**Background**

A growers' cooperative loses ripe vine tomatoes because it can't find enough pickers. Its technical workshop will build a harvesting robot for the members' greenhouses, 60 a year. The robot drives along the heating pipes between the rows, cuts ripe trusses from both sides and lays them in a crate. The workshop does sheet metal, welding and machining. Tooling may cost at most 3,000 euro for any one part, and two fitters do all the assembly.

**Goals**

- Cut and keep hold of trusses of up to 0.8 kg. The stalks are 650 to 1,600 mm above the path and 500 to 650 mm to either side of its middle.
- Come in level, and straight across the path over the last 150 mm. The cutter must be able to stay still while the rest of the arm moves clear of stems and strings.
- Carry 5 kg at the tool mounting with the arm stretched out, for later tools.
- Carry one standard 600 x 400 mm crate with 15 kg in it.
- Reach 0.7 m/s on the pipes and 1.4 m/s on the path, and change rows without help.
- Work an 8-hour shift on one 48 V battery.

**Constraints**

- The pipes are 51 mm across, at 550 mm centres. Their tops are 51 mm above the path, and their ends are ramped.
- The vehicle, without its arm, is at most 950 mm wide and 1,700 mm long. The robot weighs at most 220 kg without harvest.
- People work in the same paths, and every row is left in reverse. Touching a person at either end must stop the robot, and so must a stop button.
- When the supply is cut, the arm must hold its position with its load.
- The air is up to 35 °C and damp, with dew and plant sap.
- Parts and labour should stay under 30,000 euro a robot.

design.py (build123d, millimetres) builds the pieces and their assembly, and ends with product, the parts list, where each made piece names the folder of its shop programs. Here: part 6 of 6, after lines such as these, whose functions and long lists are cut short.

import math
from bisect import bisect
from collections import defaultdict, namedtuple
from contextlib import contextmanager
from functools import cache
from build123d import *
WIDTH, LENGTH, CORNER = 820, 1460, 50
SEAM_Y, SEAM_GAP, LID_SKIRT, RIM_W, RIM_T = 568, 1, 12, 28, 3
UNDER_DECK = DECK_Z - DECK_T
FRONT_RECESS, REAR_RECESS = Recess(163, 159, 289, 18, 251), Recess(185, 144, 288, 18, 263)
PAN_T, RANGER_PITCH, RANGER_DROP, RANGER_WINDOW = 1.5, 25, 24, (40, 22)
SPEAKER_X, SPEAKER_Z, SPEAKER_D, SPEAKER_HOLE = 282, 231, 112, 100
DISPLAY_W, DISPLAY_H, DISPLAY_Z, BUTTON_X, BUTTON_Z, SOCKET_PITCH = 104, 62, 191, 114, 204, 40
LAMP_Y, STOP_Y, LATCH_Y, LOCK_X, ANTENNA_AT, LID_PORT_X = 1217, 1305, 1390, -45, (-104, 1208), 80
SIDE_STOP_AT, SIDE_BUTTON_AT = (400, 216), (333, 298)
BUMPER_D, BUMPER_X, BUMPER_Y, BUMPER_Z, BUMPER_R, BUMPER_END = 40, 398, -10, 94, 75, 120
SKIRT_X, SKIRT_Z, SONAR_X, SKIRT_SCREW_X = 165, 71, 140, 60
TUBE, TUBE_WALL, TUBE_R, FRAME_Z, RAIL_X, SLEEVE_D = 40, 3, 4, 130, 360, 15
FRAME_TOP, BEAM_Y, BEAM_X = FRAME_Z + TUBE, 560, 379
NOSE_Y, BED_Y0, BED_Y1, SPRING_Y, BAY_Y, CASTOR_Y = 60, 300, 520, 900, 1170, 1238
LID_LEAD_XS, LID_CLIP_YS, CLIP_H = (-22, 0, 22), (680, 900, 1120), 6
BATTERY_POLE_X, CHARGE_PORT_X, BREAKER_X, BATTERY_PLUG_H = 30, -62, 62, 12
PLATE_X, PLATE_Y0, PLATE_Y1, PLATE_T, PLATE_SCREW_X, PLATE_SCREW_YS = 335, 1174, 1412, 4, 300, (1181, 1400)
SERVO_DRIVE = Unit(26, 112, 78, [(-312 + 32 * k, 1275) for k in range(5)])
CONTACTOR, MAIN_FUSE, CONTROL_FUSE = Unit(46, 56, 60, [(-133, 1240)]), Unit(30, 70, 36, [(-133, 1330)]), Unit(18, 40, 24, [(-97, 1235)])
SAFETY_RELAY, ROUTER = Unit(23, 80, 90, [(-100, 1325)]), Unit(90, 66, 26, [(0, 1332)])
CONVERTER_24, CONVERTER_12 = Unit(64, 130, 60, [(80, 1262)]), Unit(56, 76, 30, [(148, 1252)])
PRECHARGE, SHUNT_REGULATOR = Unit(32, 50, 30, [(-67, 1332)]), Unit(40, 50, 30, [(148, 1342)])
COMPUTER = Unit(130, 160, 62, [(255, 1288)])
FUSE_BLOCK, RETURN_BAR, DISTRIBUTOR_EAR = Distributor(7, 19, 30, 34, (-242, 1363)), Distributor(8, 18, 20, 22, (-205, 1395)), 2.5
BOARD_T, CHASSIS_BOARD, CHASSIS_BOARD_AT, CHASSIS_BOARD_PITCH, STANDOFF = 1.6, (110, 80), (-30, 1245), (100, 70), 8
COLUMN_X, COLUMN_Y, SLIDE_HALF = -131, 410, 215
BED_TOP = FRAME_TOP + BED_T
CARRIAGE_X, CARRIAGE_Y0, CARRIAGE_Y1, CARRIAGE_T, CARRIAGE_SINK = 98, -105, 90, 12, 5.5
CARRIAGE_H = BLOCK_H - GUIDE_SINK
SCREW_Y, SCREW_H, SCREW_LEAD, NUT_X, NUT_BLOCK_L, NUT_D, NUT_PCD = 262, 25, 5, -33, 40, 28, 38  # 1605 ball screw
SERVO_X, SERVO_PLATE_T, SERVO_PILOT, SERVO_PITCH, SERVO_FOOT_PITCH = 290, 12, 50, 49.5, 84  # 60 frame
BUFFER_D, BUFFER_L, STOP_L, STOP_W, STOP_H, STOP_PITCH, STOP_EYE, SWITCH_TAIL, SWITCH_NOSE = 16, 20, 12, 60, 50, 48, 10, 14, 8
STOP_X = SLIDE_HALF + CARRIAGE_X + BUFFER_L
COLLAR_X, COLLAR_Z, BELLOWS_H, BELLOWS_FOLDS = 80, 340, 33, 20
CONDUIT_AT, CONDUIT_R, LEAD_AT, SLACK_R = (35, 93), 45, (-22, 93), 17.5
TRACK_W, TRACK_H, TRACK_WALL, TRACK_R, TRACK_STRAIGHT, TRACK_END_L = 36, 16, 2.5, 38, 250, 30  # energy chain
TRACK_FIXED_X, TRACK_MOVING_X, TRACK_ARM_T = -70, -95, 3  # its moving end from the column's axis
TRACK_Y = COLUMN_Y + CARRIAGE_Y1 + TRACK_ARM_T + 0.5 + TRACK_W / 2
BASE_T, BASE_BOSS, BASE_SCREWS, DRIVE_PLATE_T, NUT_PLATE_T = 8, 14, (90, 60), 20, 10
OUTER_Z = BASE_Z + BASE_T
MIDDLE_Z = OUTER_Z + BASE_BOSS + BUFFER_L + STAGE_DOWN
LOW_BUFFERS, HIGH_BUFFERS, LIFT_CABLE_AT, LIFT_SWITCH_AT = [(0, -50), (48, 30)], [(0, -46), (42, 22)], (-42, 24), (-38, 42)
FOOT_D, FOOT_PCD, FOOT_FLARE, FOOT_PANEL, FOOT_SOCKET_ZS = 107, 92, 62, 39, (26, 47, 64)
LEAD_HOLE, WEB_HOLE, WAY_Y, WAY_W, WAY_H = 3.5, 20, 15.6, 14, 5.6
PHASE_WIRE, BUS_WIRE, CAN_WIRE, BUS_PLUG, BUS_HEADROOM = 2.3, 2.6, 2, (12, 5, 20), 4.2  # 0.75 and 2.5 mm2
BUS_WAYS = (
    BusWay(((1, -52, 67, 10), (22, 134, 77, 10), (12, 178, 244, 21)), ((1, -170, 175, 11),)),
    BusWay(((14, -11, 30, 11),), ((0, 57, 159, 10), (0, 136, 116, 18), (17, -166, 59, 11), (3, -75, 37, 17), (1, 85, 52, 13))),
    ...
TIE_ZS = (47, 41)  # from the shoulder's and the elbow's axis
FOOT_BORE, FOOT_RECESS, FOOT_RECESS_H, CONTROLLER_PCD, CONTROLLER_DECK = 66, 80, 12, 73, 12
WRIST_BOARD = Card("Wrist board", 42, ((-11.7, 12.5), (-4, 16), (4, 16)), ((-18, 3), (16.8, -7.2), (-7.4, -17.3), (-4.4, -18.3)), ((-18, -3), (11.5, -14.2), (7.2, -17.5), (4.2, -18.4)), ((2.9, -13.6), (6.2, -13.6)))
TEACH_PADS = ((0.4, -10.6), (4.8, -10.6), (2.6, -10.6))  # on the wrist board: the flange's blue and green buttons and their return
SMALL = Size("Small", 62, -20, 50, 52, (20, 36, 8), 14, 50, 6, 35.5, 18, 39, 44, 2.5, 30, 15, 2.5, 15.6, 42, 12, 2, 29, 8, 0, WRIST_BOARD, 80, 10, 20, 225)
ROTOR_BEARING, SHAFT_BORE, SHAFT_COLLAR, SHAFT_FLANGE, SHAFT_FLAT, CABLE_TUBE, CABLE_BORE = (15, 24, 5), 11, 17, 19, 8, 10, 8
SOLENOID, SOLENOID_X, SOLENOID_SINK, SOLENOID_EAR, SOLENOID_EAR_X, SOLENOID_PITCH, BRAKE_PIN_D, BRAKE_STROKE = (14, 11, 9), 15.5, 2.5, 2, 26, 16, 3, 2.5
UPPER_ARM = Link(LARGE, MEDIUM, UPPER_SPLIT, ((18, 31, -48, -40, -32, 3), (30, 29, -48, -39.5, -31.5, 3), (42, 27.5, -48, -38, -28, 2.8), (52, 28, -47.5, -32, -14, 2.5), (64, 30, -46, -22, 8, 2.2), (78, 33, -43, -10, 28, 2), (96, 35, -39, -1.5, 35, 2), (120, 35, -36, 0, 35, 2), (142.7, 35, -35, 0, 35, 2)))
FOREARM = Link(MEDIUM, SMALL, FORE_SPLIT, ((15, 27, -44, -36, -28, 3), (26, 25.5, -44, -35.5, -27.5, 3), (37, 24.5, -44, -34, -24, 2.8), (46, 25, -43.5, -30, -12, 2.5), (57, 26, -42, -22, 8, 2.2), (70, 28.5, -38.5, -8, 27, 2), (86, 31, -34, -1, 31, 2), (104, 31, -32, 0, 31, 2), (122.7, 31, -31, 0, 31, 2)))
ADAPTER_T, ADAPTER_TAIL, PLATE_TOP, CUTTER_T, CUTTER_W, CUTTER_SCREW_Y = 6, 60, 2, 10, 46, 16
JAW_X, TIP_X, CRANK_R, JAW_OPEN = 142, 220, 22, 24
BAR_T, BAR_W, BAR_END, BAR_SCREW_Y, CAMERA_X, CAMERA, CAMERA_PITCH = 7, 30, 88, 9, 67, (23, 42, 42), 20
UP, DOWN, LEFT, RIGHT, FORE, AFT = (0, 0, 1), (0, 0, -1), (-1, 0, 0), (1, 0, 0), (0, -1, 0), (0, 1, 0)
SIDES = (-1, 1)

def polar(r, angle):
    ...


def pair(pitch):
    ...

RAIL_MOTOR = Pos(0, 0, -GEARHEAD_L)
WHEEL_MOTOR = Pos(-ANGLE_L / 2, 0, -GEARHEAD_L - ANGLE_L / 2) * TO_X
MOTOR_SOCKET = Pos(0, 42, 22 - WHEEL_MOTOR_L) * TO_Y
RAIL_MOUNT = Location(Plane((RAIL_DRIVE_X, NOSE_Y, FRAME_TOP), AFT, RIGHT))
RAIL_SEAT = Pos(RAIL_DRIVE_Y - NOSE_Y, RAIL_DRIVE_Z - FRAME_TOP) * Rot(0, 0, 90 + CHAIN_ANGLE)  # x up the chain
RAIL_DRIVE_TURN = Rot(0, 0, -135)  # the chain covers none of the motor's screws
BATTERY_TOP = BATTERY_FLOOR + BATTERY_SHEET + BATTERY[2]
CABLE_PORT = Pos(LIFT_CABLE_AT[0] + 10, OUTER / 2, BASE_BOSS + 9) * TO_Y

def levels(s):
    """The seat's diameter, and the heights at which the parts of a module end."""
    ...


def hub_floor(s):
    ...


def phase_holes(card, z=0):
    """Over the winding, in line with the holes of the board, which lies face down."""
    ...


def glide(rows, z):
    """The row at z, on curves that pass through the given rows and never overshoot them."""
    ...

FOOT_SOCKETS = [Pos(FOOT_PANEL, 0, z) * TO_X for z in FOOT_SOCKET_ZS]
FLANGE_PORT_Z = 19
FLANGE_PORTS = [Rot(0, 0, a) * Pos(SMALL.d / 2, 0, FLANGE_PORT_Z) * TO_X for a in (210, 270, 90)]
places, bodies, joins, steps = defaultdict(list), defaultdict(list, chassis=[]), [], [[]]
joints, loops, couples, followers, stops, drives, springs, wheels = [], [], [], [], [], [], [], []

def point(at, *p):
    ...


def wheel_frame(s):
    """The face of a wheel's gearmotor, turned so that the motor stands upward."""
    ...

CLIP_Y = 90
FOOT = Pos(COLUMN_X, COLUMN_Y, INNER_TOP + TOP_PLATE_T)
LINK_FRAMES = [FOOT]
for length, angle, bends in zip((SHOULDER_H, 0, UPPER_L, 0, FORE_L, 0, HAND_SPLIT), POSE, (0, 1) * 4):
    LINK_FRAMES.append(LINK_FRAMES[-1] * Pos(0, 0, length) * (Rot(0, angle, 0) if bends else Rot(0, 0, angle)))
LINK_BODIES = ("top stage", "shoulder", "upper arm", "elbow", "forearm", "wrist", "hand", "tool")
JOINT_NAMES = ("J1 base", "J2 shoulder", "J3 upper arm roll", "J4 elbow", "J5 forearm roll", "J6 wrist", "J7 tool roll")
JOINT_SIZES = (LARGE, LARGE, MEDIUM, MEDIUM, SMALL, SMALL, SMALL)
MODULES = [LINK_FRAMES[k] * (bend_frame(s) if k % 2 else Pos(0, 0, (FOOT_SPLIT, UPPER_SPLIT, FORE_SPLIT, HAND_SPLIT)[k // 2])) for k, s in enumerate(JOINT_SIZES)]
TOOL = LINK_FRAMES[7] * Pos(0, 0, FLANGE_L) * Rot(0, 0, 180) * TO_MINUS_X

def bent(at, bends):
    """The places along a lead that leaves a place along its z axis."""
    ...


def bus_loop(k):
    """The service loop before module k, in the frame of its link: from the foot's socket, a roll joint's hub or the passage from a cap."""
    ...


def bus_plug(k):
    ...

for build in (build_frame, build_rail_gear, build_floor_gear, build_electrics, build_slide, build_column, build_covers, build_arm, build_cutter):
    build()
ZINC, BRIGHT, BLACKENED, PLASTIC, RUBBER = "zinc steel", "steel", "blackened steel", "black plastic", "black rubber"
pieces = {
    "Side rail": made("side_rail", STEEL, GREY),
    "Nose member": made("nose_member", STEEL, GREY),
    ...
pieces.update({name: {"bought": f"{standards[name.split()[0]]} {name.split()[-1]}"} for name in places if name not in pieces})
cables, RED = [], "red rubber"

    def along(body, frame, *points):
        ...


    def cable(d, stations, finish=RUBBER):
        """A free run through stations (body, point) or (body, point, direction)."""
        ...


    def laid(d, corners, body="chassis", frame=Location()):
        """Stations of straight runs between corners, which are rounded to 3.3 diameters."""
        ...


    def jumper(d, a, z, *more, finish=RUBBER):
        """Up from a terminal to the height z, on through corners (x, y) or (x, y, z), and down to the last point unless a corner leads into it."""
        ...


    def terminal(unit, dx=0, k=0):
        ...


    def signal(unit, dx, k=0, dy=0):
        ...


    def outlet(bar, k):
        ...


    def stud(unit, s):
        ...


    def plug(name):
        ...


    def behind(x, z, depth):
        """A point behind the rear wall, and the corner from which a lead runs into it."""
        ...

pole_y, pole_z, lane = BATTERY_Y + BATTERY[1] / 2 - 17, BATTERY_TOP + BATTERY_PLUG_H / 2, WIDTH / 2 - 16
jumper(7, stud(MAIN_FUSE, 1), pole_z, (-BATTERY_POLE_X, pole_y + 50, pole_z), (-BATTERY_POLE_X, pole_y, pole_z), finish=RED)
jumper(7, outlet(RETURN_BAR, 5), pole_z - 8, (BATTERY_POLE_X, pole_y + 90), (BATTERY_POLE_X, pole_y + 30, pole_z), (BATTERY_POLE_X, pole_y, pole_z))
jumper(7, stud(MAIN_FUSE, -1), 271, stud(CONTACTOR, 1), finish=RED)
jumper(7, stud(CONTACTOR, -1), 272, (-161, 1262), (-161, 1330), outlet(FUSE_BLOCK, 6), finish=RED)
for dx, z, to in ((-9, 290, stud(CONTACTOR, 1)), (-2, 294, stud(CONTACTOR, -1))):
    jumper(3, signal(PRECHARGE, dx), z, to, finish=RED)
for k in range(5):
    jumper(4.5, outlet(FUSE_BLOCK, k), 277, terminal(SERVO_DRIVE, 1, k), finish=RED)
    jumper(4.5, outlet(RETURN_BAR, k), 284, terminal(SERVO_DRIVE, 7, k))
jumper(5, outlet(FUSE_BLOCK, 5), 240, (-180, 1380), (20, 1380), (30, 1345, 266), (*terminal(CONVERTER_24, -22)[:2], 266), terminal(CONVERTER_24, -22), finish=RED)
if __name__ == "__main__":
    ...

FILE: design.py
    jumper(5, outlet(RETURN_BAR, 6), 274, (-120, 1386), (50, 1386), terminal(CONVERTER_24, -12))
    jumper(4, outlet(RETURN_BAR, 7), 266, (110, RETURN_BAR.at[1]), terminal(CONVERTER_12, -18))
    for dx, finish in ((-4, RED), (4, RUBBER)):
        jumper(4, terminal(CONVERTER_24, 22 + dx), 258, terminal(SHUNT_REGULATOR, 2 * dx), finish=finish)
    button_y = REAR_RECESS.depth + 26
    jumper(4, stud(MAIN_FUSE, -1), 256, (-118, 1276), stud(CONTROL_FUSE, 1), finish=RED)
    jumper(4, stud(CONTROL_FUSE, -1), 252, (-60, 1272), (BUTTON_X - 4, 1385), (BUTTON_X - 4, 1385, BUTTON_Z), (BUTTON_X - 4, LENGTH - button_y, BUTTON_Z), finish=RED)
    jumper(4, terminal(CONVERTER_12, -10), 244, (BUTTON_X + 4, LENGTH - button_y - 26), *behind(BUTTON_X + 4, BUTTON_Z, button_y), finish=RED)
    for dx, finish in ((4, RED), (-4, RUBBER)):
        corner, end = behind(dx - BUTTON_X, BUTTON_Z, button_y - 2)
        cable(6, laid(6, [(CHARGE_PORT_X + dx, pole_y, pole_z), (CHARGE_PORT_X + dx, pole_y + 50, pole_z), (*corner[:2], pole_z), corner, end]), finish)
    for dx, z, to in ((20, 266, terminal(COMPUTER, -50)), (12, 250, terminal(ROUTER, 30)), (5, 246, plug("supply")), (-2, 288, terminal(SAFETY_RELAY, -2))):
        jumper(3.5, terminal(CONVERTER_12, dx), z, to)

    # Drives
    def lead_in(socket, length):
        return point(socket, 0, 0, length), point(socket)

    for k, (s, side) in enumerate(zip(SIDES, ("left", "right"))):
        start, y, z, (corner, end) = terminal(SERVO_DRIVE, -6, k), SPRING_Y - 30, 292 + 4 * k, lead_in(wheel_frame(s) * WHEEL_MOTOR * MOTOR_SOCKET, 50)
        between = [(start[0], 1180, z), (280, 1180, z), (280, y, z), (end[0], y, end[2])] if s > 0 else [(start[0], y, z), (-130, y, z), (-130, *corner[1:]), corner]
        run = laid(7, [start, (*start[:2], z), *between, end])
        cable(7, run[:-2] + [(f"{side} swing arm", *station[1:]) for station in run[-2:]])
    corner, end = lead_in(RAIL_MOUNT * RAIL_SEAT * RAIL_DRIVE_TURN * RAIL_MOTOR * MOTOR_SOCKET, 40)
    for k, y, z, ends in ((2, 1190, 292, [(lane, 210), (end[0], 210, corner[2]), corner, end]), (3, 1199, 284, [(lane, SCREW_Y + 60), (SERVO_X + 65, SCREW_Y, BED_TOP + SCREW_H + 40)])):
        start = terminal(SERVO_DRIVE, -6, k)
        jumper(7, start, z, (start[0], y), (lane, y), *ends)

    # Stop circuit and signals
    for dy, z, source in ((-3, 272, plug("bus")), (3, 276, terminal(SAFETY_RELAY, -6))):  # CAN, and safe torque off
        jumper(3, source, z + 12, signal(SERVO_DRIVE, 4, 4, dy))
        for k in range(4):
            jumper(3, signal(SERVO_DRIVE, -4, k + 1, dy), z, signal(SERVO_DRIVE, 4, k, dy))
    coil_tag, mirror_tag = [point(Pos(*CONTACTOR.places[0]), 14, dy, FRAME_TOP + PLATE_T + CONTACTOR.h) for dy in pair(12)]
    jumper(3, terminal(SAFETY_RELAY, 6), 284, terminal(PRECHARGE, -4))  # both channels, each on through one ready contact
    jumper(3, signal(PRECHARGE, 8), 298, coil_tag)
    jumper(3, terminal(PRECHARGE, 8), 280, terminal(CONVERTER_24, -2))
    jumper(3, signal(SAFETY_RELAY, 2), 285, mirror_tag)
    jumper(3, terminal(SAFETY_RELAY, 2), 302, plug("stop"))
    stop_y, stop_z = SIDE_STOP_AT
    jumper(4, signal(SAFETY_RELAY, -2), 300, (-lane, 1280), (-lane, 640), (-lane, 600, 264), (-lane, stop_y + 40, 264), (-lane, stop_y + 2, 264), (-lane + 10, stop_y + 2, stop_z + 11))
    strip_y = LENGTH - BUMPER_END
    jumper(4, signal(SAFETY_RELAY, -6.5), 306, (-BUMPER_X, strip_y - 30), (-BUMPER_X, strip_y - 30, BUMPER_Z + 12), (-BUMPER_X, strip_y, BUMPER_Z + 12))
    cable(4, laid(4, [(-lane + 10, stop_y - 11, stop_z), (-lane, stop_y - 60, stop_z), (-lane - 4, BUMPER_END + 30, stop_z), (-BUMPER_X, BUMPER_END + 30, BUMPER_Z + 12), (-BUMPER_X, BUMPER_END, BUMPER_Z + 12)]))
    cable(3, laid(3, [(-lane + 4, stop_y - 4, stop_z + 10), (-lane + 4, stop_y - 24, 254), (-lane + 4, SIDE_BUTTON_AT[0], 254), (-lane + 4, SIDE_BUTTON_AT[0], SIDE_BUTTON_AT[1] - 11)]))
    jumper(5, terminal(COMPUTER, -35), 270, terminal(ROUTER, 15))
    jumper(3, terminal(COMPUTER, -20), 260, plug("bus"))
    jumper(3, plug("display"), 222, (-30, LENGTH - 60), *behind(-30, DISPLAY_Z + 8, REAR_RECESS.depth + 16))
    jumper(3, plug("rear range"), REAR_RECESS.sensor_z, *behind(0, REAR_RECESS.sensor_z, REAR_RECESS.depth + PAN_T + 14))
    for s in SIDES:
        jumper(3, plug("speakers"), 274 + s * 3, (s * 70, 1404), (s * SPEAKER_X, 1404), *behind(s * SPEAKER_X, SPEAKER_Z + 10, 30))
    sonar = lambda s: (s * SONAR_X, NOSE_Y + 2, SKIRT_Z + 34)
    switch = lambda s: (s * (STOP_X + SWITCH_TAIL), COLUMN_Y + s * STOP_EYE, BED_TOP + CARRIAGE_H + CARRIAGE_T / 2)
    forward = lambda name, z: [plug(name), (*plug(name)[:2], 216), (plug(name)[0], 1172, 216), (plug(name)[0], 1172, z), (-lane - 6, 1172, z)]
    cable(3.5, laid(3.5, [*forward("front range", FRONT_RECESS.sensor_z - 9), (-lane - 6, 190, 242), (0, 190, 242), (0, FRONT_RECESS.depth + PAN_T + 14, FRONT_RECESS.sensor_z)]))
    cable(3.5, laid(3.5, [*forward("sonars", 248), (-lane - 6, 182, 248), (-SONAR_X, 182, 248), (-SONAR_X, 182, 118), (*sonar(-1)[:2], 118), sonar(-1)]))
    jumper(3.5, sonar(-1), 118, sonar(1))
    cable(3, laid(3, [*forward("limits", 256), (-lane - 6, COLUMN_Y + 50, 256), (-RAIL_X, COLUMN_Y + 30, 256), (-RAIL_X, switch(-1)[1], 256), (-RAIL_X, *switch(-1)[1:]), switch(-1)]))
    jumper(3, plug("limits"), 270, (plug("limits")[0], 1176), (lane, 1176), (lane, switch(1)[1]), (lane, *switch(1)[1:]), switch(1))

    # The lid's three leads cross its hinge in loops that hang along it
    z, (ax, ay) = UNDER_DECK - CLIP_H, ANTENNA_AT
    leads = ((terminal(ROUTER, -30), [(LID_LEAD_XS[0], 1160, z), (ax, 1160, z), (ax, ay - 6, z)]), (plug("lamp"), [(0, LAMP_Y - 11, z)]),
             (signal(SAFETY_RELAY, 6), [(LID_LEAD_XS[2], 1180, z), (36, 1200, z), (36, STOP_Y, z), (11, STOP_Y, z)]))
    for k, (x, (start, end)) in enumerate(zip(LID_LEAD_XS, leads)):
        aisle, y, over = -162 + 6 * k, SEAM_Y + 42 - 5 * k, BATTERY_TOP + 6
        cable(3, laid(3, [start, (*start[:2], over), (aisle, 1165, over), (aisle, y, over), (aisle + 22, y, over)])
              + [("chassis", ((aisle + x) / 2, y, over - 50), RIGHT)] + laid(3, [(x, y, z - 24), (x, y, z), *end], "lid"))

    # The energy chain behind the column carries four cables to the carriage: for the lift, the camera, the arm's power and its network
    world, column, (cx, cy), port = Location(), Pos(COLUMN_X, COLUMN_Y), LIFT_CABLE_AT, OUTER_Z + CABLE_PORT.position.Z
    socket = lambda k, out: point(FOOT * FOOT_SOCKETS[k], 0, 0, out)

    low, high, moving_x = BED_TOP + TRACK_H / 2, BED_TOP + TRACK_H / 2 + 2 * TRACK_R, COLUMN_X + TRACK_MOVING_X
    bend_x = (TRACK_FIXED_X + moving_x - TRACK_STRAIGHT) / 2

    def in_track(y):
        return (along("chassis", world, (TRACK_FIXED_X, y, low, LEFT), (bend_x, y, low, LEFT), (bend_x - TRACK_R, y, low + TRACK_R, UP))
                + along("carriage", world, (bend_x, y, high, RIGHT), (moving_x, y, high, RIGHT)))

    def to_carriage(d, k, start):
        x, y, z = 296 + 9 * k, TRACK_Y + (10, 2, -6, -12)[k], 308 - 7 * k
        corners = [start, (*start[:2], z), (start[0], 1206 - 10 * k, z), (x, 1206 - 10 * k, z), (x, 640, z), (x, 640, low), (x, y, low), (TRACK_FIXED_X + TRACK_END_L, y, low)]
        return laid(d, corners) + in_track(y) + along("carriage", world, (moving_x + TRACK_END_L, y, high, RIGHT))

    for y in pair(TRACK_W - TRACK_H):  # the chain's links are drawn as two round runs
        cable(TRACK_H, in_track(TRACK_Y + y), PLASTIC)

    # In the column the lift's lead is a spiral cable, which stands in the corner behind the gear guard
    coil = [(cx - 5 + polar(15, -90 * k)[0], cy + 17 + polar(15, -90 * k)[1], port + 6 * k, (*polar(1, -90 * k - 90), 0.25 if k else 0.1)) for k in range(9)]
    cable(5, to_carriage(5, 3, terminal(SERVO_DRIVE, -6, 4)) + along("carriage", column, (cx + 10, 74, port, FORE), (cx + 10, 62, port, FORE), *coil[:4])
          + along("middle stage", column, *coil[4:], (cx, cy, MIDDLE_Z - 4, UP), (cx, cy, MIDDLE_Z + 15, UP), (-25, cy + 1, MIDDLE_Z + 32, RIGHT)))
    cable(2.5, along("middle stage", column, (*LIFT_SWITCH_AT, MIDDLE_Z + DRIVE_PLATE_T - SWITCH_TAIL, DOWN), (*LIFT_SWITCH_AT, MIDDLE_Z - 4, DOWN), (cx + 2, cy + 10, MIDDLE_Z - 13), (cx + 3, cy + 1, MIDDLE_Z - 4, UP),
                     (cx + 3, cy + 1, MIDDLE_Z + 18, UP), (-25, cy + 2, MIDDLE_Z + 27, RIGHT)))
    # Behind the column the conduit lies in an open turn, which rises like a coil as the lift goes to its top
    (gx, gy), r, z = CONDUIT_AT, CONDUIT_R, COLLAR_Z + 14 + CONDUIT_R
    turn = [(gx, gy, COLLAR_Z - 10, UP), (gx, gy, z - r, UP), (gx - r, gy, z, LEFT), (gx - 2 * r, gy + r, z, AFT), (gx - r, gy + 2 * r, z - 6, RIGHT)]
    conduit = (along("carriage", column, *turn) + along("carriage", world, (-72, 570, 392), (-16, 526, 436), (32, 482, 514))
               + along("middle stage", world, (49, 450, 635)) + along("top stage", world, (34, 432, 737), (12, 424, 808)))
    cable(8, to_carriage(8, 1, terminal(CONVERTER_24, 12)) + conduit + along("top stage", world, (*socket(0, 46), LEFT)))
    cable(5, to_carriage(5, 0, terminal(ROUTER, -20)) + conduit + along("top stage", world, (-22, 424, 872), (*socket(1, 22), LEFT)))
    # Behind the column the camera's lead has seven spiral turns, 740 of slack for the 520 that arm and lift can draw; its plug is screwed to the camera
    slack = [(LEAD_AT[0] - 1.4 * k, LEAD_AT[1] + SLACK_R + polar(SLACK_R, 180 - 90 * k)[0], COLLAR_Z + 26 + polar(SLACK_R, 180 - 90 * k)[1], (-0.05, *polar(1, 90 - 90 * k))) for k in range(28)]
    cable(5, to_carriage(5, 2, terminal(COMPUTER, 20)) + along("carriage", column, (*LEAD_AT, COLLAR_Z - 30, UP), (*LEAD_AT, COLLAR_Z + 2, UP), *slack)
          + along("carriage", world, (-244, 496, 378), (-296, 478, 442), (-304, 472, 553)) + along("middle stage", world, (-246, 486, 766)) + along("top stage", world, (-203, 488, 954), (-174, 482, 1094))
          + along("tool", TOOL, (CAMERA_X + 20, 34, -150), (CAMERA_X + 3, 38, -ADAPTER_TAIL - 32, UP), (CAMERA_X, CAMERA[1] / 2 - 1, -ADAPTER_TAIL - 14, FORE)))

    # The spiral wrap runs on outside the arm, with the cutter's lead in it; a tie holds it to the upper arm, and one to the forearm
    wrap_top = along("top stage", world, (-30, 438, 878), (-82, 460, 912), (-135, 465, 934), (-184, 441, 962), (-193, 398, 992))
    cable(14, conduit[1:] + wrap_top + along("shoulder", world, (-168, 357, 1026)) + along("upper arm", world, (-122, 344, 1060), (-72, 351, 1116), (-25, 359, 1163)) + along("elbow", world, (30, 364, 1208))
          + along("forearm", world, (88, 372, 1250), (138, 416, 1272), (133, 477, 1276), (88, 497, 1278), (48, 476, 1294)) + along("wrist", world, (35, 444, 1338))
          + along("hand", world, (33, 433, 1382), (28, 456, 1424), (4, 498, 1432), (-32, 536, 1410)) + along("tool", TOOL, (2, -64, -2), (22, -46, -36), (27, -4, -45, AFT)))
    for k, link, z in zip((2, 4), (UPPER_ARM, FOREARM), TIE_ZS):
        _, w, front, mid, back, _ = glide(link.rows, z)
        half = [(0, front - 21, RIGHT), (0.85 * w, front + 1), (w + 1.3, mid, AFT), (0.8 * w, 0.2 * mid + 0.8 * back + 2), (0, back + 1.5, LEFT)]
        ring = half + [(-x, y, *[(t[0], -t[1], 0) for t in ahead]) for x, y, *ahead in half[-2::-1]]
        cable(2, along(LINK_BODIES[k], LINK_FRAMES[k], *[(x, y, z, *ahead) for x, y, *ahead in ring]), PLASTIC)
    cable(5, along("top stage", world, (*socket(2, 22), RIGHT), (-49, 432, 910, AFT), (-72, 456, 912), (-86, 460, 913)))
    cable(5, along("tool", TOOL, (36, 14, -44, AFT), (46, 36, -36), (62, 44, -14), (82, 48, -26), (78, 42, -44), (72, 28, -46, FORE)))
    cable(3.5, along("tool", LINK_FRAMES[7] * FLANGE_PORTS[0], (0, 0, 36, UP)) + along("tool", TOOL, (0, 38, -72), (18, 34, -62), (27, 14, -46, FORE)), "grey rubber")
    cable(5, along("carriage", column, *[(x, y, COLLAR_Z + z) for x, y, z in ((-74, -40, 3), (-72, -80, 5))], (-50, -CLIP_Y, COLLAR_Z + 6, RIGHT), (-34, -CLIP_Y, COLLAR_Z + 6, RIGHT), (0, -CLIP_Y + 4, COLLAR_Z + 12),
                   (34, -CLIP_Y, COLLAR_Z + 6, RIGHT), (50, -CLIP_Y, COLLAR_Z + 6, RIGHT), (72, -80, COLLAR_Z + 5), (74, -40, COLLAR_Z + 3)))

    # In the foot: supply, network and the cutter's lead, each from its socket to the controller
    for z, ahead, (x, y, deck) in zip(FOOT_SOCKET_ZS, (LEFT, LEFT, (-1, 0, -1)), ((22, 8, 0), (11, 0, 2 * CONTROLLER_DECK + BOARD_T), (4, 0, 2 * CONTROLLER_DECK + BOARD_T))):
        cable(3, along("top stage", FOOT, (FOOT_PANEL - 5, 0, z, ahead), (x, y, FOOT_RECESS_H + deck, (-1, 0, -3))))

    # The bus is two power wires and a twisted CAN pair. Each module is built with two ready-made leads, which have half a plug on one end and are soldered into its board
    # by the other, one wire to a hole: a short one that comes in, and one with a service loop that goes on, threaded bare end first down the cable tube. No plug passes a tube
    def off_board(k, pad, dx):
        """From a hole of board k over its parts into the cable tube."""
        z, (x, y) = levels(JOINT_SIZES[k]).board - BOARD_T, pad
        u, v, _ = Vector(x - dx, -y).normalized()
        return along(LINK_BODIES[k], MODULES[k], (x, -y, z, (-u, -v, -1)), (dx + 8 * u, 8 * v, z - BUS_HEADROOM, (-u, -v, 0)), (dx, 0, z + 8 - BUS_HEADROOM, UP))

    def beside(k, marks, dx):
        return [station for at in marks for station in along(LINK_BODIES[k], LINK_FRAMES[k] * at, (dx, 0, 0, UP))]

    def arc_to(station, end):
        body, start, ahead = station
        chord = (Vector(end) - Vector(start)).normalized()
        return body, end, tuple(chord * 2 * chord.dot(Vector(ahead)) - Vector(ahead))

    spread = (BUS_WIRE + CAN_WIRE) / 2
    for wire, (dx, d, finish) in enumerate(((-spread, BUS_WIRE, RED), (spread, BUS_WIRE, RUBBER), (0, CAN_WIRE, "grey rubber"))):
        for k, s in enumerate(JOINT_SIZES):
            before, run = JOINT_SIZES[k - 1], beside(k, bus_loop(k), dx)
            if k in (2, 4, 6):  # out of the bending joint's hub, and along under its cap
                y = before.split - WAY_Y
                run = laid(d, [(dx, before.split - hub_floor(before) + 4, 0), (dx, y, 0), (dx, y, 12)], LINK_BODIES[k], LINK_FRAMES[k]) + run
            if k:
                run = off_board(k - 1, before.card.bus_out[wire], dx) + run
            elif not dx:  # CAN begins at the controller
                run = along("top stage", FOOT, (27, -2, FOOT_RECESS_H, UP)) + run[3:]
            cable(d, run, finish)
            x, y = s.card.bus_in[wire]
            lead = beside(k, bent(bus_plug(k) * Pos(0, 0, BUS_PLUG[2] / 2), BUS_WAYS[k].lead), dx)
            cable(d, lead + [arc_to(lead[-1], point(MODULES[k], x, -y, levels(s).board - BOARD_T - d / 2))], finish)
    for k, s in enumerate(JOINT_SIZES):
        z = levels(s)
        for hole in phase_holes(s.card):
            cable(PHASE_WIRE, along(LINK_BODIES[k], MODULES[k] * hole, (0, 0, z.stator - s.stator_l), (0, 0, z.board)), "blue rubber")
        for (x, y), side in zip(s.card.outlet * bool(s.brake_l), SIDES):
            cable(1, along(LINK_BODIES[k], MODULES[k], (x, 2 * side, z.plate + SOLENOID_SINK - SOLENOID[2]), (x, -y, z.board)))
    flange, (x, y), z = LINK_FRAMES[7], WRIST_BOARD.outlet[0], levels(SMALL).board - BOARD_T
    cable(3.5, along("hand", MODULES[6], (x, -y, z - 1.8, (-x, y, -9)), (0, 0, z + 5.8, UP))
          + along("tool", flange, (0, 0, FLANGE_PORT_Z - 11, UP)) + along("tool", flange * FLANGE_PORTS[0], (0, 0, -18, UP), (0, 0, -5, UP)))
    for (x, y), dx, port in zip(TEACH_PADS, pair(CABLE_BORE - 3), FLANGE_PORTS[1:]):  # a lead of two cores to each teach button
        cable(1.4, along("hand", MODULES[6], (x, -y, z - 0.7, (dx - x, y, -9)), (dx, 0, z + 3.8, UP))
              + along("tool", flange, (dx, 0, FLANGE_PORT_Z - 11, UP)) + along("tool", flange * port, (0, 0, -18, UP), (0, 0, -8, UP)), "grey rubber")

    product = {
        "name": "Greenhouse tomato harvesting robot",
        "yearly": 60,
        "pieces": pieces,
        "bodies": dict(bodies),
        "joins": joins,
        "joints": joints,
        "stops": stops,
        "loops": loops,
        "couples": couples,
        "followers": followers,
        "springs": springs,
        "slings": [["Left bellows-1", "chassis", "carriage"], ["Right bellows-1", "chassis", "carriage"]],
        "rolls": {"along": [0, -1, 0], "wheels": wheels},
        "drives": drives,
        "tools": [{"on": "Tool flange-1", "at": point(TOOL), "payload_kg": 5}],
        "cables": cables,
        "tolerances": {"together": [["Carriage", "Nut block"]]},
        "order": steps[0],
        "carries": [{"on": ["Crate-1"], "newtons": 150}],
        "show": [
            {"move": {"roll": 300, "rail drive": 344}, "seconds": 0.8},
            {"move": {"lift": -60, "J2 shoulder": -25, "J3 upper arm roll": 21, "J4 elbow": 15, "J5 forearm roll": -45, "J6 wrist": 15, "J7 tool roll": 45, "cutter": JAW_OPEN}, "seconds": 1},
            {"move": {"J2 shoulder": -60, "J4 elbow": 30, "J5 forearm roll": -4, "J6 wrist": 35, "J7 tool roll": 22}, "seconds": 0.7},
            {"move": {"cutter": 0}, "seconds": 0.3},
            {"move": {"lift": 45, "J2 shoulder": -40, "J4 elbow": 10}, "seconds": 0.7},
            {"move": {"cross slide": 150, "J1 base": -90, "J2 shoulder": -145, "J4 elbow": -33, "J6 wrist": 165}, "seconds": 1.5},
            {"move": {"cutter": JAW_OPEN}, "seconds": 0.3},
            {"move": dict.fromkeys(("cross slide", "cutter", *JOINT_NAMES), 0), "seconds": 1.2},
            {"move": {"lift": 0}, "seconds": 0.3},
        ],
        "spec": {"grams": 185000, "volts": 48, "run_hours": 8},
    }
